Subject: mobile glazing lift for our hire fleet

Hello,

We hire lifting machines to glaziers from our own depots. Our crews run them and we pay for every repair. We need a battery-driven mobile glazing lift with a winch, 150 a year.

It must raise 600 kg to a hook height of 3.0 m. It must hold 600 kg at 1.5 m ahead of the front axle, and 250 kg at 2.2 m. With the machine standing still, the load must shift 100 mm sideways, and every load movement must creep at 10 mm/s or less. It must refuse to overload itself. A power failure must neither drop the load nor strand it in the air.

It rides in site goods lifts: door 1,000 mm wide and 2,000 mm high, car 2.5 m deep (lifting attachment off), limit 1,750 kg. Anything the crew takes off by hand may weigh 30 kg per person at most. Expect rain, grit and short 10% ramps.

Our depots work with 24 V. The motors for travel and lifting together may be rated at 2.5 kW. One charge must last 20 lifts and 1 km of travel, and charging may take ten hours.

It must carry our present vacuum heads. They hang on a 40 mm cross bar, lock with a 25 mm pin 212 mm below it, and sit between supports 320 mm apart. They need two separate vacuum circuits. Our tool posts must stand upright behind each front wheel. Their foot is 80 x 35 mm and 120 mm deep, with a 45 mm neck towards the rear.

Wearing parts should be changeable in a depot with ordinary tools. We aim to pay £38,000 a machine.

We assume you have the usual machining, welding and sheet-metal shop, and suppliers for castings, mouldings, forgings, gears, rubber, hydraulics, electronics and coating.

Regards,
Fleet engineering

**Design reasoning**

**What the goods lift and the load ask for**

The lift car limits length, width and mass, while the load wants a long machine. The worst lifting case I allow is 600 kg at 1.8 m ahead of the front axle, with the boom steep. The boom pivot stands 1,242 mm behind that axle, so the load moment is 5.89 kN x 3.04 m = 17.9 kN m. Boom and jib add about 6, an estimate.

**Fitting a long machine into a short car**

1. *Telescopic boom.* A fixed boom of the same reach would add the 925 mm stroke to a stowed length of about 2.25 m, which is too long for the car.

2. *Sliding tail.* Rear wheels and counterweights ride on a 100 x 150 x 8 beam that runs out 400 mm. Built fixed at that length, the machine would be 2.65 m long. A short fixed tail would need at least 100 kg more plate for the same reach, all carried by hand. The beam runs on three rollers and between pads. The lower roller sits in eccentric bushes, so play can be taken up as it wears.

3. *Counterweights in 14 plates.* Each is 35 mm thick and weighs 25 kg, so one person can lift it. Running 350 kg out by 400 mm gives 140 kg m. At 75% of tipping that buys 175 mm of reach with 600 kg.

4. *Rear wheels on one kingpin.* They turn 90 degrees each way beneath the weights, with 37 mm between tyre and plate. The motor gives 100 cm³ x 13 MPa / 2π = 207 N m. The 18:42 gears raise that to 483 N m before losses, and I rate it at 350.

5. *Folding stabilisers.* The rear track is narrow, so an arm swings out on each side. Its pivot leans 12 degrees, which brings the wheel to about 17 mm above the floor. It lands at roughly 1.5 degrees of lean and doesn't drag while driving.

**Raising and placing the load**

6. *Lift: two 63 mm cylinders beside the mast.* One central cylinder would need the mast cut open. At 17 MPa and the least lever, 359 mm, they give 2 x 3,117 mm² x 17 x 0.359 = 38 kN m, against about 24 needed. The 40 mm pivot pin runs in two 40 mm long bronze bushes, at roughly 19 MPa.

7. *Inner boom: 120 x 120 x 8 tube in S355.* Fully out, the worst load hangs about 2.3 m ahead of the boom's mouth. That is 13.5 kN m over 116 cm³, or 116 MPa from the load alone. The tube runs on a hardened roller and a screwed-on strip of hard stainless steel, so the depot renews a strip and not a boom.

8. *Winch on the boom's tail.* It weighs 57 kg, so on the jib it would break the hand-lifting limit. Here it also helps to balance the boom. The price is that the rope pulls against the telescope: 6.5 kN of weight along the slope plus 5.9 kN of rope makes 12.4 kN. Dry pads may double that. The 50 mm cylinder gives 29.4 kN at 15 MPa. At the drum, 5.9 kN x 0.1095 m = 646 N m is needed and 840 is rated.

9. *Tilt by rockers and links.* They give 125 degrees from one 80 mm cylinder. With the jib level, the load less the rope's backward pull asks up to about 6 kN m, with the boom steep. The cylinder gives 12.4 kN m at a 145 mm lever but only 6.1 at the end of travel, so the controller limits the angle when the jib is plugged in.

10. *Side shift on two 40 mm rods, 232 mm apart.* The load presses each with 29 kN at most. At a friction of 0.15 that asks 8.7 kN, and the cylinder's weaker side gives 14.9.

11. *One coupler for jib and vacuum heads.* Open hooks take the 40 mm bar, and the 25 mm pin locks 212 mm below. Two pumps, each with its own tank, feed separate circuits.

**Driving, power and control**

12. *Bought drive axle with differential and brake.* A 10% ramp with 2% rolling drag asks 184 N m per wheel. The axle gives 130 continuously and 300 briefly.

13. *Two 12 V, 150 Ah batteries side by side between the rails.* They hold 3.6 kWh.

14. *Load limiting.* Pressure, boom length, angle and tail position tell the controller when to stop. Counterbalance and holding valves keep the oil in, and lowering screws let the boom down without power.

15. *Hoses.* Lines lie in split clamps and an energy chain, so a made-up hose can be laid in with its ends on.

16. *Tool-post sockets.* A length of the front cross tube's own section stands on each of its ends, slotted at the rear for the neck.

**Making 150 a year to the price**

The price rules out tooling for castings or pressings, so the structure is cut from plate and stock sections.

- Frame, boom and coupler plates: mostly S355, laser-cut and welded. Holes must suit a flat blank, and pin bores are line-bored after welding.
- Rails and booms: sawn hollow section, drilled in jigs. Stabiliser arms: sawn hollow section.
- Body covers: 2 mm DC01, folded and screwed on. The side panels are punched and louvred.
- Pins: 42CrMo4 bar, ground. Rollers and sheaves: turned C45, except the boom's mouth roller, which is hardened 42CrMo4.
- Steering gears: C45, hobbed and induction hardened.
- Pads: turned acetal, except the tail's screw-in side pads, which are bought.
- Counterweights: flame-cut S235.
- Bought: axle, wheels, cylinders, winch, power pack, valves, bearings, chain, electrics. Only the control board is built to our own layout.

**Assembly and service**

1. Weld, bore and coat the frame; fit tail rollers, top pad and quadrants.
2. Fit axle, front wheels, batteries, hydraulics and controls.
3. Build the tail with its steering, run it in, fit the side pads and set its play.
4. Fit the covers.
5. Slide the inner boom into the outer, pin the boom to the mast, then fit the lift cylinders.
6. Add tilt linkage, head, coupler, winch, chain and lines.
7. Hang the jib, reeve the rope, then add weights and stabilisers.

A battery change means removing cowl, hood and left panel, and running the tail out. That is slow, and it is the price of the narrow body.

**Check against the brief**

- 600 kg to 3.0 m: met by geometry, hook at 3.39 m; lifting test to follow.
- 600 kg at 1.5 m: estimated limit 1.6 to 1.8 m with the tail out; to be tested. Tail in, it is only 1.4 to 1.6 m.
- 250 kg at 2.2 m: estimated 320 kg at 2.42 m; to be tested.
- Sideways 100 mm: met, 110.
- Creep 10 mm/s: the worst case is tilt, 1,667 mm³/s / 3,770 mm² x 1,274 / 71 = 7.9 mm/s; to be tested.
- Overload stop: provided; to be tested.
- Power failure: valves and brakes hold the load, to be tested. On a vacuum head the pumps stop too, and only the 1.5 l reserve tanks keep the cups holding; how long they last has to be worked out against the time that lowering takes, then tested. Bringing it down is missed for 600 kg at full stroke: the screws lower only the boom, and after about 0.5 m with the tail in, or 0.8 m with it out, the growing reach passes the load limit. A hand pump must feed the valve bank, whose hand overrides then let the hook down by the winch or, with a vacuum head on, draw the telescope in before the boom is lowered. Its place and the effort at its lever have to be worked out.
- Door: met, about 875 mm over the stowed stabilisers and about 1,730 mm high with the boom level.
- Car depth: met, about 2.25 m.
- Mass: met, 1,563 kg.
- Hand lifting: plates met at 25 kg; the jib, about 45 kg for two people, is to be weighed.
- Ramp: the torque is enough for short climbs only; grip on a wet ramp is to be tested.
- Rain and grit: the floor has seven drains and the rolling bearings have seals; to be tested.
- 24 V and 2.5 kW: met, 1.3 + 1.2 kW.
- One charge: about 2 kWh for the day; to be tested. Charging: 150 Ah / 20 A = 7.5 h at full current; the slower last stage is to be tested.
- Vacuum heads: met, with hooks for the 40 mm bar, the 25 mm pin 212 mm below and 320 mm between the cheeks.
- Tool posts: the sockets are 82 x 37 mm inside and 141 mm deep, with a 48 mm slot. Their 4 mm inside corners would foul a sharp-edged foot, so the fit stays open until you tell us the foot's edge radius. A sharp foot would need its four upright edges chamfered by 3 mm.
- Depot repair: the rope and the pads at the boom's mouth change with hand tools. For the wear strip and the tail pads the inner boom is drawn out on a hoist; to be tested.
- £38,000: not costed; suppliers' prices and our shop hours have to be added up before release. Plate and stock sections without tooling, and bought drives, serve it.

Weak spots: the upper rope roller's tread is 62 mm, only 8.9 rope diameters and tighter than ISO 4308 asks, so rope is a wearing part. Rope that tires early can drop the load, so this roller must grow to the size ISO 4308 asks for the winch's duty, and so must the nose sheave (82 mm) and the tip sheave (98 mm) if they fall short of it. The jib's fairlead needs a lower roller of that size too, since its 22 mm one bends the rope by about 15 degrees when the jib is level and the boom steep; that size, the taller nose plates and the room on the jib have to be worked out. A stabiliser wheel may take 5.1 kN, an estimate. Its fork and quadrant are the most stressed pieces there and need a proof load.

Open points, which the model that follows doesn't show yet. Both hold up its release:

- the hand pump for lowering without power
- the larger upper rope roller and lower fairlead roller, with larger nose and tip sheaves if the winch's duty asks for them

design.py (build123d, millimetres) builds the pieces and their assembly, and ends with product, the parts list, where each made piece names the folder of its shop programs. Its other words: bodies: what moves as one, the first standing still; joins: how the copies of a body hold; joints: a tree, each at 0 in the pose drawn; stops: copies that meet at the end of a range; loops: pins that close a linkage; couples: gears, screws, belts and cables; rolls: how it runs on the floor; cables: drawn only; order: each copy with the way it comes from, and how far; show: about six seconds of the product at work; along: threaded on before the wire is fixed; carries: the load of its use; yearly: how many are made in a year; spec: the ratings, loads, sizes and flows of such a product; drives: what moves each axis; tools: tool points with their payload. Part 1 of 6:

FILE: design.py
"""Battery glazing lift, 600 kg, with telescopic boom, side-shifting coupler and winch jib.

Chassis pieces are drawn from the floor under the front axle (x rearwards), boom pieces from the boom pivot with the boom
level and drawn in, head and jib pieces from the tilt pivot. Side plates lie in XZ, round pieces along Z.
"""
import math
from itertools import combinations

from build123d import *


# ---- Pose and ranges
LIFT, LIFT_LOW = 51, -7
STROKE = 925
TILT, TILT_LOW, TILT_HIGH = -2.5, -85, 40
SHIFT = 55  # each way
STEER = 90
TAIL_TRAVEL = 400

# ---- Plate and fits
SKIN, PLATE, HEAVY, THIN_WALL = 2, 10, 12, 4
PIN, PIN_PLAY, EYE_PLAY, END_PLAY, LEAD_IN = 30, 0.05, 0.25, 0.4, 1
MAIN_PIN, SMALL_PIN, ROLLER_PIN, LOCK_PIN = 40, 20, 25, 25
LUG_PLAY = 0.3
WELD_GAP = LUG_PLAY / 2
BUSH_SEAT, MAIN_SEAT, ROLLER_SEAT, BUSH_FLANGE, BUSH_GRIP = 36, 48, 32, 2.5, 0.05  # ISO 4379 bushes, s6 in H7
SHEAVE_SEAT, SHEAVE_BEARING = 46.98, 20.6  # N7 for the outer ring of a 3204
CIRCLIP_T, CIRCLIP_GROOVE = 1.75, (49.5, 1.85)  # DIN 472 for a 47 bore
HUB_INNER, HUB_OUTER, KINGPIN_LOWER, KINGPIN_UPPER = (40, 68, 19), (25, 52, 16.25), (60, 95, 23), (45, 75, 20)  # taper roller bearings 32008, 30205, 32012 and 32009
CUP_GRIP, SEAL_W, WIDE_SEAL_W = 0.05, 8, 10  # cups and lip seals sit in R7 bores

# ---- Wheels
WHEEL_R, WHEELBASE, FRONT_Y, REAR_Y = 200, 1448, 297, 165
DISC, DISC_T, PILOT, STUD_R = 8, 4, 64, 50  # 8 inch rims, four M12 studs on a 100 circle
STUDS = [(STUD_R * math.cos(a), STUD_R * math.sin(a)) for a in map(math.radians, (70, 160, 250, 340))]

# ---- Frame
SILL_Z, SILL_TOP, SILL_Y, SILL_FLANGE, SILL_T = 164, 264, 278, 40, 6
CROSS_X, CROSS_W, CROSS_H, CROSS_Y = (253, 1077), 45, 90, 408
SILL_X = (CROSS_X[0] + CROSS_W / 2, CROSS_X[1] - CROSS_W / 2)
UPRIGHT_TOP, UPRIGHT_SLOT, SOCKET_PINS = 395, 48, (378, 355)
RAIL_Y, RAIL_W, RAIL_H, RAIL_WALL, RAIL_FRONT = 200, 50, 100, 6, -237
RAIL_Z = SILL_Z + CROSS_H
RAIL_TOP, FLOOR_TOP = RAIL_Z + RAIL_H, SILL_Z + HEAVY
AXLE_BOLTS = [(x, y) for y in (-RAIL_Y, RAIL_Y) for x in (-35, 35)]
TOW_EYE, TOW_Y = (-272, 225), 200
DECK_T, RAIL_SLEEVE = 8, (20, 14)
DRAIN, DRAIN_Y, TOWER_DRAIN_X = 20, 235, 1005

# ---- Covers: the body's section is a flat top between two shoulders
HALF, SHOULDER_Z, CROWN_Y, CROWN_Z, COVER_Z = 315, 689, 164, 730, 266
NOSE_X, NOSE_Z, KINK_X, SEAM_X, TOWER_X = -236, 477, 200, 255, 943
ARCH_R, PANEL_TOP, HOOD_SCREW_Z = 232, 656, 671
WINDOW, WINDOW_SCREW, NOSE_SCREW = (145, 511), 57, (252, 308)
REAR_SEAM_X, SEAM_SCREW, SIDE_SCREW_Z, HOOD_SCREW_X = 928, 10, (632, 423, 297), (296, 603, 897)
LOUVRE_X, LOUVRE_Z, LOUVRE_PITCH, LOUVRE_ROWS, LOUVRE = (424, 530, 697, 803), 336, 29.5, 10, (72, 13, 5)
BACK_X, BACK_LEAN, SHELL_T = 1060, 13.5, 6
SWITCH_PLATE, SWITCH_PLATE_T, HOSE_GUIDE_UP = (-262, 55, 280), 3, 425  # across, and from and to up the tower's back
ISOLATOR_AT, INLET_AT = (SWITCH_PLATE[0], 150), (SWITCH_PLATE[0], 85)  # the inlet's plug passes under the counterweights
PLATE_SCREWS = [(SWITCH_PLATE[0] + side * 29, up) for side in (-1, 1) for up in (SWITCH_PLATE[1] + 9, 205, SWITCH_PLATE[2] - 9)]
HOSE_GUIDE_SCREWS = [(-225, HOSE_GUIDE_UP + up) for up in (-11, 11)]

# ---- Mast
PIVOT, MAST_R, MAST_Y, MAST_HUB = (1242, 1212), 76, 60, 70
MAST_TOE, MAST_HEEL, MAST_FRONT_ANGLE = (872, 732), (1210, 745), 59.6
MAST_OUT = MAST_Y + HEAVY
LIFT_FOOT, LIFT_Y, FOOT_EAR_Y = (974, 820), 122, 172
FLAG_ARM, FOOT_FLAG_ANGLE, LOCK_FLAG_ANGLE = 44, 12, -35
LIFT_VALVE, SENSOR_PORT = (250, 370, -105), -88  # from and to along the barrel, and out from its axis
LIFT_STROKE, LIFT_RESERVE = 475, 15  # the pistons stay so far from cap and gland, and the oil always bears the boom
REMOTE_X, REMOTE_Z, REMOTE_Y, REMOTE_EARS = (1083, 1355), (920, 1000), 233, [(1139, 1018), (1261, 1018)]

# ---- Equipment under the covers
BAY_Y, BAY_T = 187, 6
BATTERY, BATTERY_X, BATTERY_PLAY, STRAP_X, STRAP_W = (483, 170, 240), 602, 9, 580, 40
BATTERY_Y, PACKER = BATTERY[1] / 2 + 0.3, (280, 30, 6)
STRAP_Z = FLOOR_TOP + BATTERY[2]
BANK_AT, TANK_AT, LOW_AT, HIGH_AT = (758, 455), (758, 598), (440, 440), (440, 585)
BANK_FEET = [(u, v) for u in (-140, 140) for v in (-60, 60)]
TANK_FOOT, UNIT_FOOT, SWITCH_FOOT, BRANCH_Z = 143, 90, 35, 520
SWITCH_X = (HIGH_AT[0] - UNIT_FOOT + SWITCH_FOOT, HIGH_AT[0] + UNIT_FOOT - SWITCH_FOOT)
WALL_HOLE, WALL_HOLE_D, DECK_HOLE, DECK_HOLE_D, MAST_WAY_Z = (STRAP_X, 545), 60, (-10, 110), 70, 695
BULKHEAD_WAY, BULKHEAD_WAY_AT, TOWER_WAY, TOWER_WAY_AT, WAY_R = (190, 180), (195, 510), (180, 105), (185, 342.5), 30
PACK_X, PACK_FOOT, CHARGER_X, CHARGER_FOOT = 135, 72, -135, 122
FLOW_VALVE_X, VACUUM_VALVE_AT = -34, (125, 660)
BOARD, BOARD_T, BOARD_Z, GLANDS, PLUG_EDGE, CONTROL_HALF = (210, 150), 1.6, 11, (-28, 0, 28), 97, 87
OUTPUT_PLUGS = [(15 * k, v) for v, end in ((61, 6), (-61, 5)) for k in range(-5, end)]
BOARD_INLET = (-95, GLANDS[0] - 3)
INLET_PEGS = [(BOARD_INLET[0] + side * 6.17, BOARD_INLET[1]) for side in (-1, 1)]  # Mega-Fit header, two poles
BOARD_HOLES = [(u, v) for u in (-100, 0, 100) for v in (-70, 70)]
LID_HOLES = [(u, side * (CONTROL_HALF - 10)) for u in (-118, 118) for side in (-1, 1)]

# ---- Stabilisers. Their pivots lean outward: swung out square, a wheel comes down to 17 above the floor and lands at 1.5 degrees of lean
ARM_PIVOT, ARM_Z, ARM_LEAN, ARM_TUBE, ARM_WALL, ARM_FROM, ARM_TO = (381, 348), 200, 12, 60, 5, 92, 560
ARM_STOWED, ARM_OPEN, PLUNGER_R, PLUNGER_LIFT = 4, 90, 45, 12
QUADRANT_R, QUADRANT_T, QUADRANT_BACK, PIVOT_SLEEVE = 62, 25, 15, 28
FORK, FORK_GAP, FORK_THROAT, FORK_LEAD = 65, 25.6, QUADRANT_R + 2, (10, 1.5)
FORK_T = (FORK - FORK_GAP) / 2
UPPER_SCREWS, LOWER_SCREWS = [[(u, v) for u in (-51, 0, 51)] for v in (40, -14)]
SILL_DOUBLER, SILL_RIB_X, ARM_STOP = 15, 73, (-FORK / 2 - 8, 28)
ARM_WHEEL, ARM_WHEEL_GAP, ARM_END_W, ARM_END_TOP = (ARM_TO + 30, -10), 36, 74, 52
ARM_TIP = ARM_TO + HEAVY + ARM_WHEEL_GAP + 6

# ---- Tail with steering and counterweights
BEAM_W, BEAM_H, BEAM_Z, BEAM_FRONT = 100, 150, 565, 455
BEAM_TOP, BEAM_BOTTOM = BEAM_Z + BEAM_H / 2, BEAM_Z - BEAM_H / 2
SLEEVE_X, SLEEVE_H, SLEEVE_WALL, LUG_FRONT, LUG_TOP = (930, 1115), 200, 6, 856, 664
TAIL_PLAY = 0.05  # at each roller and at the top pad, as set
SLEEVE_PAD_X, SLEEVE_PAD, PAD_BACKING, BRIDGE_SPOTS = 892, (64, 16, 8), 6, [(0, -20), (0, 20)]  # the pad's diameter, thickness and drop
TAIL_LOCK, TAIL_ROLLER, LOWER_ROLLER, TAIL_ROLLER_D, ROLLER_LOBE, MAST_TAIL = (1165, 525), (1265, 690), (1168, 440), 100 - 2 * TAIL_PLAY, 32, 1205
CAM_THROW, CAM_SEAT, CAM_D, CAM_T, CAM_SLOT_R, CAM_SWING = 2, 40, 80, 6, 30, 45
CAM_AT = (LOWER_ROLLER[0] - CAM_THROW, LOWER_ROLLER[1])
FRONT_ROLLER, FRONT_ROLLER_D, SIDE_PADS, SIDE_PAD = (896, 460), 60 - 2 * TAIL_PLAY, [(882, 605), (1175, 605)], 24
STOP_BAR, STOP_COLLAR, STOP_BLOCK, STOP_BLOCK_Z = (505, 545), (42, 16), (30, 8, 60), 550
STOP_OUT = (STOP_BAR[0] + TAIL_TRAVEL, STOP_BAR[1])
SWITCH_STAND, SWITCH_SCREWS, SWITCH_GAP, SWITCH_L, LOCK_TIP = 26, (34, 53), 2, 50, 14
PIN_SWITCH_GAP = 1  # to the stainless lock pin, pushed right home
WEIGHT_T, WEIGHTS, WEIGHT_Y, WEIGHT_STUDS = 35, 7, 98, [(1332, 531), (1483, 531)]
MODULE, WHEEL_TEETH, PINION_TEETH, GEAR_W, BACKLASH = 3, 42, 18, 30, 0.25
PINION_X = MODULE * (WHEEL_TEETH + PINION_TEETH) / 2
TAIL_TOP, POST_H, HOUSING_FLANGE = BEAM_TOP + HEAVY, 48, 50
HOUSING_Z = BEAM_BOTTOM - HEAVY - HOUSING_FLANGE
STEER_STOP, STEER_STOP_D, STEER_LUG_Z = 61, 16, HOUSING_Z - 21
POSTS = [(x, y) for x in (-43, 120) for y in (-74, 74)]
HOUSING_BOLTS = [(x, y) for x in (-41, 41) for y in (-41, 41)]
SAE_A, SAE_PILOT = 53, (82.55, 6.35)  # SAE J744 size A two-bolt flange: half its bolt spacing, and its pilot
MOTOR_PLATE_Z = TAIL_TOP + POST_H + SKIN
KINGPIN_FOOT, KINGPIN_LEG, KINGPIN_D, KINGPIN_TOP, KEY_Z = 160, 70, KINGPIN_UPPER[0], TAIL_TOP + GEAR_W + 3, TAIL_TOP + 17.8
LOWER_SEAT, UPPER_SEAT, KINGPIN_SHIM = HOUSING_Z + WIDE_SEAL_W + 1, TAIL_TOP - SEAL_W - 1 - KINGPIN_UPPER[2], 2
BOX_X, BOX_Y, BOX_Z, BOX_SCREW_Y = (-58, 146), 150, (738, 854), 40
STOP_BUTTON, RECEIVER_SCREWS = (-100, 785), [(x, 70) for x in (-25, 105)]
STEER_VALVE_X, STEER_VALVE_FOOT = -97, 74
AXLE, HUB_Y, HUB_L = 50, 96, 92
HUB_FACE, INNER_SEAT, OUTER_SEAT = REAR_Y + DISC - HUB_Y, SEAL_W + 1, HUB_L - SEAL_W - 1 - HUB_OUTER[2]

# ---- Outer boom
BOOM_Z, BOOM_TUBE, INNER_TUBE, TUBE_WALL = 156, 150, 120, 8
BOOM_TOP, BOOM_Y = BOOM_Z + BOOM_TUBE / 2, BOOM_TUBE / 2
SIDE_Y = BOOM_Y + PLATE
MOUTH_X, MOUTH_MITRE, BOOM_END = -1112, 17, 390
MOUTH_ROLLER, MOUTH_ROLLER_D, MOUTH_LOBE, ROLLER_RELIEF = (-1119, 65), 55.6, 28, (48, 16, 2)
STRIP_X, STRIP_W, STRIP_T, STRIP_SCREWS = (-1170, -160), 88, 3, range(-1145, -160, 240)
TAIL_NIPPLES = [(-440, -38), (-440, 38)]  # the top tail pads pass under them
PAD_X, PAD_SPREAD, PAD_D, PAD_T, GREASE_WAY = -1073, 33, 25, 19.8, 7
PAD_SCREWS = [(u, v) for u in (-24, 24) for v in (-55, 55)]
LIFT_HEAD, HEAD_EAR_Y, EAR_TOP = (-978, 48), 159, 108
BOSS_T, KEEPER_R = 15, 36
TELE_Z, TELE_LUG_Y, TELE_BORE, TELE_BARREL, TELE_ROD, TELE_VALVE = 290, 26, 50, 60, 40, 587
GUIDE_PIVOT, GUIDE_CLAMP, GUIDE_BARS = (-269, 362), 26, [(-357, 480), (-380, 403)]
WINCH, WINCH_ROPE_R, ROPE = (210, 362), 109.5, 7
WINCH_BOLTS = [(x, y) for x in (-115, 115) for y in (-135, 135)]
CAP_SCREWS = [(y, z) for y in (-80, 80) for z in (-54, 54)]
REEL_SCREWS, REEL_PLUG, REEL_L, ANCHOR_X = [(-22, 0), (22, 0)], (0, -20), 55, 310
TRAY_X, TRAY_Z, TRAY_T, TRAY_W, TRAY_BRACKETS = (-855, -40), 115, 3, 126, (-835, -105)
TRAY_SCREWS = [(x, 98) for x in (-790, -755, -340, -140)]
PIPE_Y, PIPE_Z, PIPE_D = range(-215, -124, 15), 88, (10, 10, 10, 10, 8, 6, 6)
LINE_CLAMP, LINE_SCREWS, LINE_GRIP, LINE_PLATE_T = (20, 140, 15), (-61, 61), 0.2, 3

# ---- Energy chain
CHAIN_Y, CHAIN_PITCH, CHAIN_H, CHAIN_W, CHAIN_R = -185, 63.5, 54, 110, 80
CHAIN_LINKS, CHAIN_LYING, CHAIN_ROLLING = 28, 4, 12
CHAIN_FIXED, CHAIN_BEND_X, CHAIN_END_Z, CHAIN_SCREW = (-845, TRAY_Z + 2 * TRAY_T + CHAIN_H / 2), -580, 345, 28

# ---- Inner boom and nose
INNER_X, TAIL_PAD_X, TAIL_PAD_PITCH, TAIL_PAD_Y, TAIL_PAD = (-1285, 375), 305, 50, 28, (32, 5.2, 1.5)  # the pad's diameter, thickness and shim
PAD_STEM = 16
NOSE_Y, NOSE_HUB = INNER_TUBE / 2 + HEAVY, 56
TILT_PIVOT, ROCKER_PIVOT, TILT_ANCHOR, TELE_EYE = (-1464, -84), (-1266, 22), (-461, -43), (-1200, TELE_Z)
NOSE_SHEAVE, ROPE_ROLLER, NOSE_BAR = (-1245, 376), (-1255, 472), (-1188, 454)  # the two rims stand 2.5 apart, so the rope can't leave them
BROW, BROW_LEAN = (-1490, -20), 36
BROW_SCREWS = [(s, y) for s in (200, 285) for y in (-35, 35)]
BEACON_AT, HOSE_CLAMP, CLAMP_PITCH = (432, 27), (-1130, -48), 30
COUPLINGS, COUPLING_SCREWS = (-1120, -108), [(-12, 0), (12, 0)]

# ---- Tilt linkage and head
ROCKER, ROCKER_T, LINK, LINK_T, LINK_BOW, LINK_EYE, EYE_HALF = 208, 15, 210, 20, 39, 35, 22
ROCKER_Y, LINK_Y = EYE_HALF + 0.5 + ROCKER_T / 2, EYE_HALF + 1 + ROCKER_T + LINK_T / 2
ROCKER_TIE, TIE_D, TIE_BORE = 122, 30, 20
TILT_BORE, TILT_BARREL, TILT_ROD, TILT_VALVE, VALVE_HALF = 80, 92, 40, (225, 60), 58
CRANK, BRACKET_Y, BRACKET_T, BRACKET_FRONT = (-46, -153), 75, 15, -178
HEAD_Y = BRACKET_Y + BRACKET_T
GUIDE_RODS, GUIDE_ROD, GUIDE_SEAT = [(-124, 67), (-124, -165)], 40, 60
FLANGE_SCREWS = [(u, v) for u in (-27.6, 27.6) for v in (-27.6, 27.6)]  # LMK40 flange, 78 circle
SHIFT_AT, SHIFT_EAR, BRIDGE_T = (-98, -36), 42, 20
CHEEK_Y, CHEEK_T, CHEEK_TIE, CHEEK_TIES = 160, 15, (36, 24), [(-212, 52), (-212, -142)]
CHEEK_OUT = CHEEK_Y + CHEEK_T
HOOK_BAR, HOOK_BAR_D, HOOK_LEAN, JIB_LOCK = (-320, 65), 40, 15, (-320, -147)
SENSOR_Z, SENSOR_FOOT = -50, 35

# ---- Jib
JIB_Z, JIB_T, STRAP_T, TIP_TUBE, TIP_PLAY = 364, 8, 6, 60, 0.7
JIB_IN = TIP_TUBE + 2 * TIP_PLAY  # the box is welded round a mandrel of this size
JIB_Y, JIB_TOP, JIB_BELLY = JIB_IN / 2 + JIB_T, JIB_Z + JIB_IN / 2 + STRAP_T, JIB_Z - JIB_IN / 2 - STRAP_T
JIB_MOUTH, JIB_BACK, JIB_FOOT, JIB_THROAT_R = -1040, -250, -185, 100
JIB_KNEE, JIB_NOOK, JIB_TOE, JIB_THROAT = (-632, JIB_TOP), (-490, 155), (-452, JIB_FOOT), (-748, JIB_BELLY)
TIP_X, TIP_HOLES, TIP_SHEAVE, TIP_KEEPER = (-1333, -830), (-1000, -1098), -1221, -1298
TIP_SHEAVE_D, NOSE_SHEAVE_D, ROPE_ROLLER_D, SHEAVE_W = 120, 104, 84, 28
GROOVE, GROOVE_R, GROOVE_ANGLE = 11, 3.75, 45  # ISO 4308 groove for 7 mm rope
SLOT_X, SLOT_W, TIP_SEAT, CLEVIS_PIN, KEEPER_D, REST_Y = TIP_SHEAVE + 75, 34, 28, 16, 28, 147
FAIRLEAD_X, FAIRLEAD_FOOT, FAIRLEAD_H = -728, 48, 45
LIMIT_SWITCH, SOCKET_Z, HOOK_TOP = (-775, 366), 120, 3840
CORD_EYE, CORD_Y = (-1262, 347), 58
CLIP_OUT = 1.8

# ---- Frames of the links
BOOM = Pos(PIVOT[0], 0, PIVOT[1]) * Rot(0, LIFT, 0)
INNER = BOOM * Pos(-STROKE, 0, 0)
HEAD = INNER * Pos(TILT_PIVOT[0], 0, TILT_PIVOT[1]) * Rot(0, TILT, 0)
COUPLER = HEAD * Pos(0, -SHIFT, 0)
TAIL = Pos(WHEELBASE, 0, 0)
BACK = Location(Plane((BACK_X, 0, SILL_TOP), (0, 1, 0), (math.cos(math.radians(BACK_LEAN)), 0, -math.sin(math.radians(BACK_LEAN)))))
MAST_FRONT = Pos(MAST_TOE[0], 0, MAST_TOE[1]) * Rot(0, -MAST_FRONT_ANGLE, 0)
BROW_FACE = Pos(BROW[0], 0, BROW[1]) * Rot(0, BROW_LEAN - 90, 0)
SIDES = (-1, 1)
UP, DOWN, FORE, AFT, NEAR, FAR = (0, 0, 1), (0, 0, -1), (-1, 0, 0), (1, 0, 0), (0, -1, 0), (0, 1, 0)


# ======== Sketches and features

def outline(corners):
    """A face in XY. A corner is (x, y), (x, y, fillet radius), or ((x, y), radius) for an arc round that centre."""
    spot = lambda c: Vector(*(c[0] if isinstance(c[0], tuple) else c[:2]))
    lobe = lambda c: c[1] if isinstance(c[0], tuple) else 0
    corners = list(corners)
    if sum(spot(a).cross(spot(b)).Z for a, b in zip(corners, corners[1:] + corners[:1])) < 0:
        corners.reverse()
    runs, edges = [], []
    for a, b in zip(corners, corners[1:] + corners[:1]):
        gap = spot(b) - spot(a)
        way = gap.normalized().rotate(Axis.Z, math.degrees(math.asin((lobe(a) - lobe(b)) / gap.length)))
        out = way.rotate(Axis.Z, -90)
        runs.append([spot(a) + out * lobe(a), spot(b) + out * lobe(b), way])
    for corner, before, after in zip(corners, runs[-1:] + runs, runs):
        if len(corner) == 3:
            back = corner[2] * math.tan(math.radians(before[2].get_angle(after[2])) / 2)
            before[1], after[0] = before[1] - before[2] * back, after[0] + after[2] * back
    for before, after in zip(runs[-1:] + runs, runs):
        if (after[0] - before[1]).length > 1e-6:
            edges.append(Edge.make_tangent_arc(before[1], before[2], after[0]))
        if (after[1] - after[0]).length > 1e-6:
            edges.append(Edge.make_line(after[0], after[1]))
    return Face(Wire(edges))


def oblong(x0, x1, y0, y1, r=0):
    return [(x, y, r) if r else (x, y) for x, y in ((x0, y0), (x1, y0), (x1, y1), (x0, y1))]


def mirrored(half):
    """Corners of a shape that is symmetric about x = 0, from those of its one half."""
    return [*half, *[(-c[0], *c[1:]) for c in reversed(half) if c[0]]]


def polar(centre, r, degrees):
    return (centre[0] + r * math.cos(math.radians(degrees)), centre[1] + r * math.sin(math.radians(degrees)))


def heading(a, b):
    return math.degrees(math.atan2(b[1] - a[1], b[0] - a[0]))


def beside(points, by):
    """The line that runs by so much to the left of a line of points."""
    ways = [heading(a, b) for a, b in zip(points, points[1:])]
    turns = [(a, (b - a + 180) % 360 - 180) for a, b in zip(ways[:1] + ways, ways + ways[-1:])]
    return [polar(p, by / math.cos(math.radians(turn / 2)), way + turn / 2 + 90) for p, (way, turn) in zip(points, turns)]


def bent(points, t, r):
    """Section of sheet that lies to the left of the points, bent at inside radius r or at a point's own."""
    near, far = [p[:2] for p in points], beside(points, t)
    for k in range(1, len(points) - 1):
        left = (heading(points[k], points[k + 1]) - heading(points[k - 1], points[k])) % 360 < 180
        inside = points[k][2] if len(points[k]) == 3 else r
        near[k], far[k] = (*near[k], inside + t * left), (*far[k], inside + t * (not left))
    return outline(near + far[::-1])


def fold(faces, t, r):
    """Adds sheet metal inside the given outer faces, bent at inside radius r wherever two of them share an edge."""
    faces = [[Vector(*p) for p in face] for face in faces]
    middle = sum((sum(face, Vector()) / len(face) for face in faces), Vector()) / len(faces)
    normal = lambda face: sum((a.cross(b) for a, b in zip(face, face[1:] + face[:1])), Vector()).normalized()
    faces = [face if normal(face).dot(face[0] - middle) > 0 else face[::-1] for face in faces]
    way = lambda i, k: (faces[i][(k + 1) % len(faces[i])] - faces[i][k]).normalized()
    angle = lambda i, j: normal(faces[i]).get_angle(normal(faces[j]))
    rims = [(i, k) for i, face in enumerate(faces) for k in range(-1, len(face) - 1)]
    bends = [((i, a), (j, b)) for (i, a), (j, b) in combinations(rims, 2)
             if i != j and all((p - faces[i][a]).cross(way(i, a)).length < 0.01 for p in (faces[j][b], faces[j][b + 1]))]
    setback = {(i, k % len(faces[i])): (r + t) * math.tan(math.radians(angle(one[0], other[0])) / 2) for one, other in bends for i, k in (one, other)}
    flats = [[p + (way(i, k) * setback.get((i, (k - 1) % len(face)), 0) - way(i, k - 1) * setback.get((i, k), 0)) / way(i, k - 1).cross(way(i, k)).dot(normal(face))
              for k, p in enumerate(face)] for i, face in enumerate(faces)]
    for flat in flats:
        extrude(Face(Wire.make_polygon(flat)), t, dir=-normal(flat))
    for (i, a), (j, b) in bends:
        along, inward, root = way(i, a), -normal(faces[i]), flats[i][a]
        _, start, end, _ = sorted((p - root).dot(along) for p in (root, flats[i][a + 1], flats[j][b], flats[j][b + 1]))
        edge = [root + along * start, root + along * end]
        revolve(Face(Wire.make_polygon([*edge, edge[1] + inward * t, edge[0] + inward * t])), Axis(root + inward * (r + t), along), angle(i, j))


def side_view(corners):
    return Plane.XZ * outline(corners)


def arc_slot(points, width):
    return Plane.XZ * Face(Wire([Edge.make_three_point_arc(*points)]).offset_2d(width / 2))


def half_section(steps):
    """Half section of a round piece along Z, from (diameter, z), (diameter, z, chamfer) or (diameter, z, "R", fillet)."""
    points = [(s[0] / 2, s[1]) for s in steps]
    corners = []
    for k, (step, p) in enumerate(zip(steps, points)):
        neighbours = (points[k - 1], points[(k + 1) % len(points)])
        corners += [polar(p, step[2], heading(p, q)) for q in neighbours] if len(step) == 3 else [(*p, *step[3:])]
    return side_view(corners)


def tube_section(w, h, wall):
    """Cold-formed hollow section, with corners of twice its wall."""
    return outline(oblong(-w / 2, w / 2, -h / 2, h / 2, 2 * wall)) - outline(oblong(wall - w / 2, w / 2 - wall, wall - h / 2, h / 2 - wall, wall))


def gear_section(teeth):
    """20 degree involute spur gear with a tooth on +X."""
    pitch_r = MODULE * teeth / 2
    base_r, tip_r, root_r = pitch_r * math.cos(math.radians(20)), pitch_r + MODULE, pitch_r - 1.25 * MODULE
    roll = lambda r: math.degrees(math.tan(a := math.acos(min(base_r / r, 1))) - a)
    half = lambda r: 90 / teeth - math.degrees(BACKLASH / 2 / pitch_r) + roll(pitch_r) - roll(r)
    foot_r = max(base_r, root_r)
    radii = [foot_r + (tip_r - foot_r) * (k / 5) ** 1.5 for k in range(6)]
    edges, at = [], lambda r, a: polar((0, 0), r, a)
    for a in (360 * k / teeth for k in range(teeth)):
        for hand in SIDES:
            edges.append(Edge.make_spline([Vector(*at(r, a + hand * half(r))) for r in radii]))
            edges += [Edge.make_line(at(root_r, a + hand * half(foot_r)), at(foot_r, a + hand * half(foot_r)))] if foot_r > root_r else []
        edges.append(Edge.make_three_point_arc(at(tip_r, a - half(tip_r)), at(tip_r, a), at(tip_r, a + half(tip_r))))
        edges.append(Edge.make_three_point_arc(at(root_r, a + half(foot_r)), at(root_r, a + 180 / teeth), at(root_r, a + 360 / teeth - half(foot_r))))
    return Face(Wire.combine(edges)[0])


def holes(d, plane, *spots, depth=None):
    with Locations(*[plane * Pos(*spot) for spot in spots]):
        Hole(d / 2, depth)


def holes_under(d, screws, depth=12):
    with Locations(*screws):
        Hole(d / 2, depth)


def bores_at(d, t, places):
    """Bores with a lead-in at each face, through a plate of t about each place."""
    mouth = d + 2 * LEAD_IN
    section = half_section([(0, -t / 2), (mouth, -t / 2), (d, LEAD_IN - t / 2), (d, t / 2 - LEAD_IN), (mouth, t / 2), (0, t / 2)])
    with Locations(*places):
        add(Solid.revolve(section, 360, Axis.Z), mode=Mode.SUBTRACT)


def bores(d, t, *spots):
    """Pin bores through a side plate. They are bored in line after welding."""
    bores_at(d, t, across(*spots))


def cut_out(face, depth=200):
    extrude(face, depth, both=True, mode=Mode.SUBTRACT)


def block(x0, x1, y0, y1, z0, z1, r=0, mode=Mode.ADD):
    extrude(Pos(0, 0, z0) * outline(oblong(x0, x1, y0, y1, r)), z1 - z0, dir=UP, mode=mode)


def rod(d, a, b, mode=Mode.ADD):
    a, b = Vector(*a), Vector(*b)
    add(Solid.make_cylinder(d / 2, (b - a).length, Plane(a, z_dir=b - a)), mode=mode)


def crook(d, centre, r, start, end):
    """Adds round stock of diameter d, bent round a centre (x, z) from one angle to another."""
    x, z = polar(centre, r, start)
    tangent = polar((0, 0), 1, start + 90)
    revolve(Face(Wire.make_circle(d / 2, Plane((x, 0, z), z_dir=(tangent[0], 0, tangent[1])))), Axis((centre[0], 0, centre[1]), NEAR), end - start)


PITCH = {3: 0.5, 4: 0.7, 5: 0.8, 6: 1, 8: 1.25, 10: 1.5, 12: 1.75, 16: 2, 20: 2.5, 24: 3}


def tapped_end(m, depth, z, inward):
    """Steps of a blind thread in a shaft's end face at z, from the drill's point out."""
    core, drilled = round(m - PITCH[m], 1), depth + 3 * PITCH[m]
    return [(0, z + inward * (drilled + 0.3 * core)), (core, z + inward * drilled), (core, z + inward * depth), (m, z + inward * depth), (m, z, 0.5)]


def blind_threads(m, depth, places):
    with Locations(*places):
        add(Solid.revolve(half_section([(0, 0), *tapped_end(m, depth, 0, 1)[:-1], (m, 0)]), 360, Axis.Z), mode=Mode.SUBTRACT)


def pin_section(d, length, m):
    """A pin about its middle, tapped at both ends."""
    return half_section([*tapped_end(m, 2 * m, -length / 2, 1), (d, -length / 2, 1), (d, length / 2, 1), *tapped_end(m, 2 * m, length / 2, -1)[::-1]])


def ring_section(bore, d, z0, z1, edge=0.5):
    return half_section([(v, z, edge) if edge else (v, z) for v, z in ((bore, z0), (d, z0), (d, z1), (bore, z1))])


# ======== Places

def facing(point, way):
    """A place with its Z along way, and its X rearwards where that can be."""
    return Location(Plane(point, (0, 1, 0) if abs(way[0]) > 0.99 else None if abs(way[0]) > 1e-6 else AFT, way))


def pair(y, x=0, z=0):
    return [Pos(x, side * y, z) for side in SIDES]


def outward(y, *spots, sides=SIDES):
    """Places on the side faces at y, near ones first, with Z pointing out."""
    return [facing((x, side * y, z), (0, side, 0)) for side in sides for x, z in spots]


def across(*spots, y=0):
    return [facing((x, y, z), NEAR) for x, z in spots]


def upon(places, spots, z=0, flip=False):
    """Places at spots of each of the given places."""
    return [place * Pos(u, v, z) * Rot(180 * flip, 0, 0) for place in places for u, v in spots]


def within(frame, places):
    return [frame * place for place in places]


def world(frame, x, y, z):
    return tuple((frame * Pos(x, y, z)).position)


def toward(frame, way):
    return tuple((frame * Pos(*way)).position - frame.position)


def aimed(a, b, y=0):
    """A place at a, with X pointing to b, both as (x, z)."""
    return Pos(a[0], y, a[1]) * Rot(0, -heading(a, b), 0)


def swung(centre, point, degrees):
    """Where a point (x, z) of a link lies when the link, pivoted at centre, is raised by so much."""
    return polar(centre, math.hypot(*point), heading((0, 0), point) - degrees)


def back_x(z):
    return BACK_X + (z - SILL_TOP) * math.tan(math.radians(BACK_LEAN))


def body_section(bottom):
    """Outside of the body as (y, z), anticlockwise."""
    return mirrored([(HALF, bottom), (HALF, SHOULDER_Z), (CROWN_Y, CROWN_Z)])


def knee(tilt):
    """The pin that joins rod, rockers and links."""
    crank = swung(TILT_PIVOT, CRANK, tilt)
    span = math.dist(ROCKER_PIVOT, crank)
    return polar(ROCKER_PIVOT, ROCKER, heading(ROCKER_PIVOT, crank) + math.degrees(math.acos((span ** 2 + ROCKER ** 2 - LINK ** 2) / (2 * span * ROCKER))))


def lift_length(lift):
    return math.dist(LIFT_FOOT, swung(PIVOT, LIFT_HEAD, lift))


def tilt_length(tilt):
    return math.dist(TILT_ANCHOR, knee(tilt))


def chain_run(bend_x):
    """Pins of the energy chain from its fixed end along the tray and round its bend, as far as it ever rolls."""
    def spot(s):
        lying = bend_x - CHAIN_FIXED[0]
        turn = min(max(s - lying, 0) / CHAIN_R, math.pi)
        x = CHAIN_FIXED[0] + min(s, lying) + CHAIN_R * math.sin(turn) - max(s - lying - math.pi * CHAIN_R, 0)
        return (x, CHAIN_FIXED[1] + CHAIN_R * (1 - math.cos(turn)))
    pins, s = [CHAIN_FIXED], 0
    while len(pins) <= CHAIN_LYING + CHAIN_ROLLING:
        for _ in range(8):
            s += CHAIN_PITCH - math.dist(pins[-1], spot(s))
        pins.append(spot(s))
    return pins


def chain_pins():
    """All pins: beyond the rolling part the chain rises straight to its last link, which lies level under the hose cover."""
    pins, rising = chain_run(CHAIN_BEND_X), CHAIN_LINKS - CHAIN_LYING - CHAIN_ROLLING - 1
    rise = math.degrees(math.asin((CHAIN_END_Z - pins[-1][1]) / (rising * CHAIN_PITCH)))
    for angle in [180 - rise] * rising + [180]:
        pins.append(polar(pins[-1], CHAIN_PITCH, angle))
    return pins


def seam_screws(x, heights):
    """Screws round the body's section: up each side, on the shoulder and on the top."""
    lean = math.atan2(CROWN_Z - SHOULDER_Z, HALF - CROWN_Y)
    return [*outward(HALF, *[(x, z) for z in heights]),
            *[facing((x, side * (HALF + CROWN_Y) / 2, (SHOULDER_Z + CROWN_Z) / 2), (0, side * math.sin(lean), math.cos(lean))) for side in SIDES],
            *pair(CROWN_Y - 45, x, CROWN_Z)]


KNEE, CRANK_PIN, LIFT_TOP = knee(TILT), swung(TILT_PIVOT, CRANK, TILT), swung(PIVOT, LIFT_HEAD, LIFT)
LIFT_CLOSED, TILT_STROKE = lift_length(LIFT_LOW) - LIFT_RESERVE, tilt_length(TILT_HIGH) - tilt_length(TILT_LOW)
CHAIN_PINS = chain_pins()
CHAIN_END_X = CHAIN_PINS[-1][0] + CHAIN_PITCH / 2 + STROKE
CHAIN_ANCHORS = [CHAIN_Y - CHAIN_SCREW, CHAIN_Y + CHAIN_SCREW]
NOSE_SCREWS = [facing((NOSE_X, side * NOSE_SCREW[0], NOSE_SCREW[1]), FORE) for side in SIDES]
COWL_SCREWS = seam_screws(SEAM_X - SEAM_SCREW, SIDE_SCREW_Z[:2])
FRONT_SCREWS = seam_screws(SEAM_X + SEAM_SCREW, SIDE_SCREW_Z[:2])
REAR_SCREWS = seam_screws(REAR_SEAM_X, SIDE_SCREW_Z)
RAIL_SCREWS = outward(HALF, *[(x, HOOD_SCREW_Z) for x in HOOD_SCREW_X])
WINDOW_SPOTS = [(u, v) for u in (-WINDOW_SCREW, WINDOW_SCREW) for v in (-WINDOW_SCREW, WINDOW_SCREW)]
SHELF_EDGE = ((1045, 835), (995, 752))
LAMP_AT, LAMP_FEET = (345, -30), [(-30, -12), (-30, 12)]
COVER_TOP = CHAIN_END_Z + CHAIN_H / 2 + 3


# ======== Frame

def make_rail():
    with BuildPart() as p:
        extrude(Plane.YZ.offset(RAIL_FRONT) * tube_section(RAIL_W, RAIL_H, RAIL_WALL), TOWER_X - RAIL_FRONT, dir=AFT)
        holes(RAIL_SLEEVE[0] + 0.25, Plane.XY, *{(x, 0) for x, _ in AXLE_BOLTS})
        holes(8, Plane.XY.offset(RAIL_H / 2), (STRAP_X, 0), depth=10)
    return p.part


def make_rail_sleeve():
    """Takes an axle bolt's pull through the hollow rail."""
    return make_tie(*RAIL_SLEEVE, RAIL_H)


def make_cross_tube(rear=False):
    with BuildPart() as p:
        extrude(Plane.XZ * tube_section(CROSS_W, CROSS_H, THIN_WALL), CROSS_Y, both=True)
        holes(14, Plane.XY, *[(0, side * SOCKET_PINS[0]) for side in SIDES])
        if rear:
            holes(14, Plane.YZ, *[(side * SOCKET_PINS[1], 0) for side in SIDES])
    return p.part


def make_upright():
    with BuildPart() as p:
        extrude(tube_section(CROSS_W, CROSS_H, THIN_WALL), UPRIGHT_TOP - RAIL_Z, dir=UP)
        block(0, CROSS_W, -UPRIGHT_SLOT / 2, UPRIGHT_SLOT / 2, 0, UPRIGHT_TOP, mode=Mode.SUBTRACT)
    return p.part


def make_sill(side=-1):
    """Channel with its back on y = 0 and its flanges outward."""
    height, length = SILL_TOP - SILL_Z, SILL_X[1] - SILL_X[0]
    with BuildPart() as p:
        block(0, length, *sorted((0, side * SILL_FLANGE)), -height / 2, height / 2)
        block(0, length, *sorted((side * SILL_T, side * SILL_FLANGE)), SILL_T - height / 2, height / 2 - SILL_T, mode=Mode.SUBTRACT)
        holes(11, Plane.XZ, *[(ARM_PIVOT[0] - SILL_X[0] + u, ARM_Z + v - SILL_Z - height / 2) for u, v in UPPER_SCREWS + LOWER_SCREWS])
    return p.part


def make_sill_doubler():
    """Backs the sill where a stabiliser is screwed on."""
    with BuildPart() as p:
        extrude(side_view(oblong(-85, 85, FLOOR_TOP - ARM_Z, SILL_TOP - ARM_Z - 6)), SILL_DOUBLER / 2, both=True)
        holes(10, Plane.XZ, *UPPER_SCREWS)
        holes(11, Plane.XZ, *LOWER_SCREWS)
    return p.part


def make_sill_rib():
    """Takes a stabiliser's moment from the doubler into floor and rail."""
    doubler, rail = SILL_Y - SILL_DOUBLER, RAIL_Y - RAIL_W / 2 + 2 * RAIL_WALL
    with BuildPart() as p:
        extrude(Plane.YZ * outline([(rail, FLOOR_TOP), (doubler - 8, FLOOR_TOP), (doubler, FLOOR_TOP + 8), (doubler, RAIL_Z), (rail, RAIL_Z)]), PLATE / 2, both=True)
    return p.part


def make_floor():
    with BuildPart() as p:
        extrude(outline(oblong(*SILL_X, -SILL_Y, SILL_Y)), HEAVY)
        holes(DRAIN, Plane.XY, *[(x, y) for x in (ARM_PIVOT[0], 900) for y in (-DRAIN_Y, DRAIN_Y)])  # drains
        holes(DRAIN, Plane.XY, *[(TOWER_DRAIN_X, y) for y in (-DRAIN_Y, 0, DRAIN_Y)])  # a drain for each of the tower's three bays
    return p.part


def make_battery_stop():
    with BuildPart() as p:
        extrude(Plane.YZ * outline(oblong(-150, 150, 0, 40)), PLATE / 2, both=True)
    return p.part


def make_front_plate():
    with BuildPart() as p:
        extrude(Plane.YZ * outline(mirrored([(235, 150, 15), (235, 372, 30), (90, 410, 120)])), HEAVY, dir=FORE)
        cut_out(Plane.YZ * outline([((-55, 310), 28), ((55, 310), 28)]))
    return p.part


def make_cowl_tab():
    """Stands out from a rail, behind the cowl's nose."""
    root = RAIL_Y + RAIL_W / 2 - NOSE_SCREW[0]
    with BuildPart() as p:
        extrude(outline([(root, -18), (15, -18, 8), (15, 18, 8), (root, 18)]), BAY_T)
        holes(6, Plane.XY, (0, 0))
    return p.part


def make_tow_lug():
    root = RAIL_FRONT - HEAVY - TOW_EYE[0]
    with BuildPart() as p:
        extrude(side_view([((0, 0), 22), (root, -36), (root, 36)]), HEAVY / 2, both=True)
        holes(17, Plane.XZ, (0, 0))
    return p.part


def hose_way(w, h, out=0):
    return outline(oblong(-w / 2 - out, w / 2 + out, -h / 2 - out, h / 2 + out, WAY_R + out))


def make_bulkhead():
    inside = beside(body_section(SILL_TOP), SHELL_T)
    with BuildPart() as p:
        extrude(Plane.YZ * outline(mirrored([(SILL_Y, FLOOR_TOP), (SILL_Y, SILL_TOP), inside[0], (*inside[1], 10), (*inside[2], 10)])), HEAVY)
        cut_out(Plane.YZ * outline(oblong(-MAST_Y - WELD_GAP, MAST_Y + WELD_GAP, BEAM_Z - SLEEVE_H / 2 - WELD_GAP, BEAM_Z + SLEEVE_H / 2 + WELD_GAP, 2 * SLEEVE_WALL)))
        holes(30, Plane.YZ, (0, MAST_WAY_Z))
        holes(6, Plane.YZ, *[(side * VACUUM_VALVE_AT[0], VACUUM_VALVE_AT[1] + up * SWITCH_FOOT) for side in SIDES for up in SIDES])
        for side in SIDES:
            cut_out(Plane.YZ * Pos(side * BULKHEAD_WAY_AT[0], BULKHEAD_WAY_AT[1]) * hose_way(*BULKHEAD_WAY))
    return p.part


def make_tower_shell(side=-1):
    y, crown, mast = side * HALF, side * CROWN_Y, side * MAST_OUT
    strip = lambda a, b: [(TOWER_X, *a), (back_x(a[1]), *a), (back_x(b[1]), *b), (TOWER_X, *b)]
    with BuildPart() as p:
        fold([strip((y, SILL_TOP), (y, SHOULDER_Z)), strip((y, SHOULDER_Z), (crown, CROWN_Z)), strip((crown, CROWN_Z), (mast, CROWN_Z))], SHELL_T, 8)
    return p.part


def make_tower_back():
    """Drawn in its own leaning plane: across, and up from the sills."""
    up = lambda z: (z - SILL_TOP - 2.6) / math.cos(math.radians(BACK_LEAN))
    inside = beside(body_section(SILL_TOP), SHELL_T)
    notch = up(LOWER_ROLLER[1] - ROLLER_LOBE)
    with BuildPart() as p:
        extrude(outline(mirrored([(SILL_Y - 1, -10), (SILL_Y - 1, 0.5), (inside[0][0], 0.5), (inside[1][0], up(inside[1][1]), 10), (inside[2][0], up(inside[2][1])),
                                  (MAST_OUT + WELD_GAP, up(inside[2][1])), (MAST_OUT + WELD_GAP, notch)])), PLATE, dir=DOWN)
        for side in SIDES:
            cut_out(Pos(side * TOWER_WAY_AT[0], TOWER_WAY_AT[1]) * hose_way(*TOWER_WAY))
        holes(30.5, Plane.XY, ISOLATOR_AT, INLET_AT)
        holes(6, Plane.XY, *PLATE_SCREWS, *HOSE_GUIDE_SCREWS)
    return p.part


def make_switch_plate():
    y, low, high = SWITCH_PLATE
    with BuildPart() as p:
        extrude(outline(oblong(y - 38, y + 38, low, high, 6)), SWITCH_PLATE_T)
        holes(30.5, Plane.XY, ISOLATOR_AT, INLET_AT)
        holes(6.6, Plane.XY, *PLATE_SCREWS)
    return p.part


def make_hose_guide():
    """Keeps the sleeved hoses to the tower's back."""
    with BuildPart() as p:
        extrude(Plane.XZ.offset(-HOSE_GUIDE_UP) * bent([(-238, 0), (-205, 0), (-205, 62), (-92, 62)], 3, 3), 22, both=True)
        holes(6.6, Plane.XY, *HOSE_GUIDE_SCREWS)
    return p.part


def make_mast_plate():
    front, notch, (lock_x, lock_z) = TOWER_X + HEAVY, LOWER_ROLLER[1] - ROLLER_LOBE, TAIL_LOCK
    inside = lambda z: back_x(z) - PLATE / math.cos(math.radians(BACK_LEAN)) - WELD_GAP
    with BuildPart() as p:
        extrude(side_view([(front, FLOOR_TOP), (inside(RAIL_Z), FLOOR_TOP), (inside(RAIL_Z), RAIL_Z), (inside(notch), notch), (LOWER_ROLLER, ROLLER_LOBE), (MAST_TAIL, BEAM_BOTTOM),
                           (MAST_TAIL, BEAM_TOP + 2), (TAIL_ROLLER, ROLLER_LOBE), (*MAST_HEEL, 20), (PIVOT, MAST_R), MAST_TOE, (front, MAST_TOE[1])]), HEAVY / 2, both=True)
        holes(MAST_HUB + LUG_PLAY, Plane.XZ, PIVOT)
        bores(PIN, HEAVY, LIFT_FOOT, TAIL_ROLLER)
        bores(CAM_SEAT, HEAVY, CAM_AT)
        holes(8, Plane.XZ, polar(CAM_AT, CAM_SLOT_R, 180))
        cut_out(side_view([((lock_x, lock_z - 3), 10.5), ((lock_x, lock_z + 1), 10.5)]))  # the lock pin takes no weight
        holes(SIDE_PAD, Plane.XZ, SIDE_PADS[1])
        holes(6, Plane.XZ, *REMOTE_EARS, *[(lock_x, lock_z + up) for up in SWITCH_SCREWS])
    return p.part


def make_mast_front():
    with BuildPart() as p:
        extrude(outline(oblong(25, 590, -MAST_Y, MAST_Y)), PLATE, dir=DOWN)
        cut_out(outline([((480, 12), 14), ((480, 36), 14)]))  # the vacuum lines come out here
        holes(6, Plane.XY, *[(LAMP_AT[0] + u, LAMP_AT[1] + v) for u, v in LAMP_FEET])
        holes(14, Plane.XY, (LAMP_AT[0] - 60, LAMP_AT[1]))
    return p.part


def make_mast_back():
    with BuildPart() as p:
        extrude(outline(oblong(20, 440, -MAST_Y, MAST_Y)), PLATE, dir=UP)
    return p.part


def make_mast_hub():
    with BuildPart() as p:
        revolve(ring_section(MAIN_SEAT, MAST_HUB, -MAST_OUT, MAST_OUT, 1))
    return p.part


def make_sleeve():
    """The beam runs clear of it, on three rollers, under the top pad and between four side pads."""
    with BuildPart() as p:
        extrude(Plane.YZ.offset(SLEEVE_X[0]) * tube_section(2 * MAST_Y, SLEEVE_H, SLEEVE_WALL), SLEEVE_X[1] - SLEEVE_X[0], dir=AFT)
    return p.part

def make_sleeve_lug():
    """The stop bar's collar runs into its slot as the tail comes right out."""
    (x, z), r = STOP_OUT, STOP_COLLAR[0] / 2 + 1
    with BuildPart() as p:
        extrude(side_view([(TOWER_X, 422), (LUG_FRONT, 422, 30), (LUG_FRONT, z - r - 3), (LUG_FRONT + 8, z - r), (x + r - 1, z - r, r), (x + r - 1, z + r, r), (LUG_FRONT + 8, z + r),
                           (LUG_FRONT, z + r + 3), (LUG_FRONT, LUG_TOP), (TOWER_X, LUG_TOP)]), HEAVY / 2, both=True)
        bores(PIN, HEAVY, FRONT_ROLLER)
        holes(SIDE_PAD, Plane.XZ, SIDE_PADS[0])
        holes(6, Plane.XZ, *[(x, z - down) for down in SWITCH_SCREWS])
    return p.part


def make_pad_bridge():
    """Lies across the sleeve lugs; its two adjusters push the top pad down to the beam."""
    with BuildPart() as p:
        extrude(outline(oblong(-30, 30, -MAST_Y - 4, MAST_Y + 4)), HEAVY)
        holes(PAD_STEM, Plane.XY, (0, 0))
        holes(12, Plane.XY, *BRIDGE_SPOTS)
    return p.part


def cam_section():
    seat = CAM_SEAT - PIN_PLAY
    return half_section([(0, -HEAVY), (seat, -HEAVY, 1), (seat, 0), (CAM_D, 0), (CAM_D, CAM_T, 0.5), (0, CAM_T)])


def make_roller_cam():
    """Eccentric bush for the lower roller's pin. Turned with a pin spanner, it brings the roller up to the beam, 1.4 either way; a screw in its slot clamps it."""
    with BuildPart() as p:
        revolve(cam_section())
        holes(PIN, Plane.XY, (CAM_THROW, 0))
        holes(6, Plane.XY, *[(0, side * CAM_SLOT_R) for side in SIDES])
        cut_out(Rot(-90, 0, 0) * arc_slot([polar((0, 0), CAM_SLOT_R, 180 + turn) for turn in (-CAM_SWING, 0, CAM_SWING)], 9))
    return p.part


def make_switch_bracket():
    with BuildPart() as p:
        extrude(Plane.XZ * bent([(-14, SWITCH_STAND - 3), (18, SWITCH_STAND - 3), (18, 0), (SWITCH_SCREWS[1] + 9, 0)], 3, 3), 12, both=True)
        holes(12, Plane.XY, (0, 0))
        holes(6.6, Plane.XY, *[(u, 0) for u in SWITCH_SCREWS])
    return p.part


def make_stem_pad(d, t, shim, wall):
    """A wear pad on its shim or backing. Its stem only places it; in use the other tube keeps it in."""
    stem = PAD_STEM + 0.1
    with BuildPart() as p:
        revolve(half_section([(0, -wall), (stem, -wall, 1), (stem, shim), (d, shim), (d, shim + t, 1), (0, shim + t)]))
    return p.part


def make_shim(d, t):
    with BuildPart() as p:
        Cylinder(d / 2, t, align=(Align.CENTER, Align.CENTER, Align.MIN))
        holes(PAD_STEM + 0.5, Plane.XY, (0, 0))
    return p.part


def make_sleeve_pad():
    return make_stem_pad(*SLEEVE_PAD, HEAVY)


def make_pad_backing():
    """Spreads the adjusters' push over the top pad."""
    return make_shim(SLEEVE_PAD[0], PAD_BACKING)


def make_foot_ear():
    with BuildPart() as p:
        extrude(side_view([(LIFT_FOOT, 32), SHELF_EDGE[1], SHELF_EDGE[0], (SHELF_EDGE[0][0] - 6, LIFT_FOOT[1] + 32, 8)]), HEAVY / 2, both=True)
        bores(PIN, HEAVY, LIFT_FOOT)
        holes(8, Plane.XZ, polar(LIFT_FOOT, FLAG_ARM, FOOT_FLAG_ANGLE))
    return p.part


def make_foot_shelf():
    with BuildPart() as p:
        extrude(outline(oblong(4, math.dist(*SHELF_EDGE) - 8, (MAST_OUT - FOOT_EAR_Y) / 2, (FOOT_EAR_Y - MAST_OUT) / 2)), HEAVY, dir=DOWN)
    return p.part


def make_hoop(x=SEAM_X, half_width=20, foot=RAIL_Z, screws=(*COWL_SCREWS, *FRONT_SCREWS)):
    with BuildPart() as p:
        extrude(Plane.YZ.offset(x) * bent(beside(body_section(foot), SKIN), 6, 8), half_width, both=True)
        holes_under(6, screws)
    return p.part


def make_rear_hoop():
    return make_hoop(REAR_SEAM_X, TOWER_X - REAR_SEAM_X, SILL_TOP, REAR_SCREWS)


def make_hood_rail():
    with BuildPart() as p:
        extrude(side_view(oblong(SEAM_X + 20, 2 * REAR_SEAM_X - TOWER_X, HOOD_SCREW_Z - 24, HOOD_SCREW_Z + 10)), 3, both=True)
        holes(6, Plane.XZ, *[(x, HOOD_SCREW_Z) for x in HOOD_SCREW_X])
    return p.part


def make_bay_wall():
    feet = [*[(BANK_AT[0] + u, BANK_AT[1] + v) for u, v in BANK_FEET], *[(TANK_AT[0] + side * TANK_FOOT, TANK_AT[1]) for side in SIDES],
            *[(LOW_AT[0] + side * UNIT_FOOT, LOW_AT[1]) for side in SIDES], *[(x + side * SWITCH_FOOT, z) for x in SWITCH_X for z in (HIGH_AT[1], BRANCH_Z) for side in SIDES]]
    pin_x, pin_z = FRONT_ROLLER
    with BuildPart() as p:
        extrude(side_view([(325, RAIL_TOP), (TOWER_X, RAIL_TOP), (TOWER_X, 410), (925, pin_z - 24, 10), (pin_x - 24, pin_z - 24, 10), (pin_x - 24, pin_z + 24, 10),
                           (925, pin_z + 24, 10), (925, 610, 10), (TOWER_X, 630), (TOWER_X, 675), (325, 675, 20)]), BAY_T / 2, both=True)
        holes(6, Plane.XZ, *feet)
        cut_out(Pos(STRAP_X, 0, STRAP_Z) * side_view(oblong(-STRAP_W / 2 - 3, STRAP_W / 2 + 3, -8, 16, 3)))
        holes(WALL_HOLE_D, Plane.XZ, WALL_HOLE)
    return p.part


def make_deck():
    with BuildPart() as p:
        extrude(outline(oblong(-220, 225, -222, 222, 15)), DECK_T)
        holes(13.5, Plane.XY, *AXLE_BOLTS)
        holes(8, Plane.XY, *[(PACK_X + side * PACK_FOOT, 0) for side in SIDES])
        holes(6, Plane.XY, *[(CHARGER_X, side * CHARGER_FOOT) for side in SIDES])
        holes(DECK_HOLE_D, Plane.XY, DECK_HOLE)
    return p.part


def make_battery_strap():
    """Passes through slots in the bay walls and is screwed down toward the rails, whatever the batteries' height."""
    with BuildPart() as p:
        extrude(outline(oblong(-STRAP_W / 2, STRAP_W / 2, -RAIL_Y - 15, RAIL_Y + 15, 6)), DECK_T)
        holes(9, Plane.XY, (0, -RAIL_Y), (0, RAIL_Y))
    return p.part


# ======== Covers

def make_hood():
    with BuildPart() as p:
        extrude(Plane.YZ.offset(SEAM_X + 0.5) * bent(body_section(PANEL_TOP + 1), SKIN, 3), TOWER_X - SEAM_X - 1.5, dir=AFT)
        holes_under(7, [s for s in (*FRONT_SCREWS, *REAR_SCREWS, *RAIL_SCREWS) if s.position.Z > PANEL_TOP])
    return p.part


def make_cowl_top():
    rear, drop, y = SEAM_X - 0.5, CROWN_Z - SHOULDER_Z, CROWN_Y - 0.4
    strip = lambda a, b: [(a[0], -y, a[1]), (a[0], y, a[1]), (b[0], y, b[1]), (b[0], -y, b[1])]
    nose = mirrored([(RAIL_Y + 28, RAIL_TOP + 12), (RAIL_Y + 28, COVER_Z + 10), (HALF - SKIN, COVER_Z + 10), (HALF - SKIN, NOSE_Z - 4), (y, NOSE_Z + drop - 4), (y - 0.5, NOSE_Z + drop)])
    with BuildPart() as p:
        fold([strip((NOSE_X, NOSE_Z + drop), (KINK_X, CROWN_Z)), strip((KINK_X, CROWN_Z), (rear, CROWN_Z)), [(NOSE_X, *c) for c in nose]], SKIN, 2)
        holes_under(7, [*COWL_SCREWS[-2:], *NOSE_SCREWS])
    return p.part


def make_cowl_side(side=-1):
    y, crown, rear = side * HALF, side * (CROWN_Y + 0.4), SEAM_X - 0.5
    drop = (CROWN_Z - SHOULDER_Z) * (HALF - abs(crown)) / (HALF - CROWN_Y)
    shoulder = lambda a, b: [(a[0], y, a[1]), (b[0], y, b[1]), (b[0], crown, b[1] + drop), (a[0], crown, a[1] + drop)]
    nose, kink = (NOSE_X, NOSE_Z), (KINK_X, SHOULDER_Z)
    flank = [(NOSE_X, COVER_Z + 10), nose, kink, (rear, SHOULDER_Z), (rear, COVER_Z), (0, COVER_Z)]
    with BuildPart() as p:
        fold([[(x, y, z) for x, z in flank], shoulder(nose, polar(kink, 1, heading(kink, nose))), shoulder((KINK_X + 1, SHOULDER_Z), (rear, SHOULDER_Z))], SKIN, 2)
        holes(2 * ARCH_R, Plane.XZ, (0, WHEEL_R))
        cut_out(Pos(WINDOW[0], y, WINDOW[1]) * side_view(oblong(-50, 50, -50, 50, 6)), 10)
        holes_under(5.5, upon(outward(HALF, WINDOW, sides=[side]), WINDOW_SPOTS))
        holes_under(7, [s for s in COWL_SCREWS[:-2] if s.position.Y * side > 0])
    return p.part


def make_window():
    with BuildPart() as p:
        extrude(outline(oblong(-66, 66, -66, 66, 8)), 3)
        holes(5.5, Plane.XY, *WINDOW_SPOTS)
    return p.part
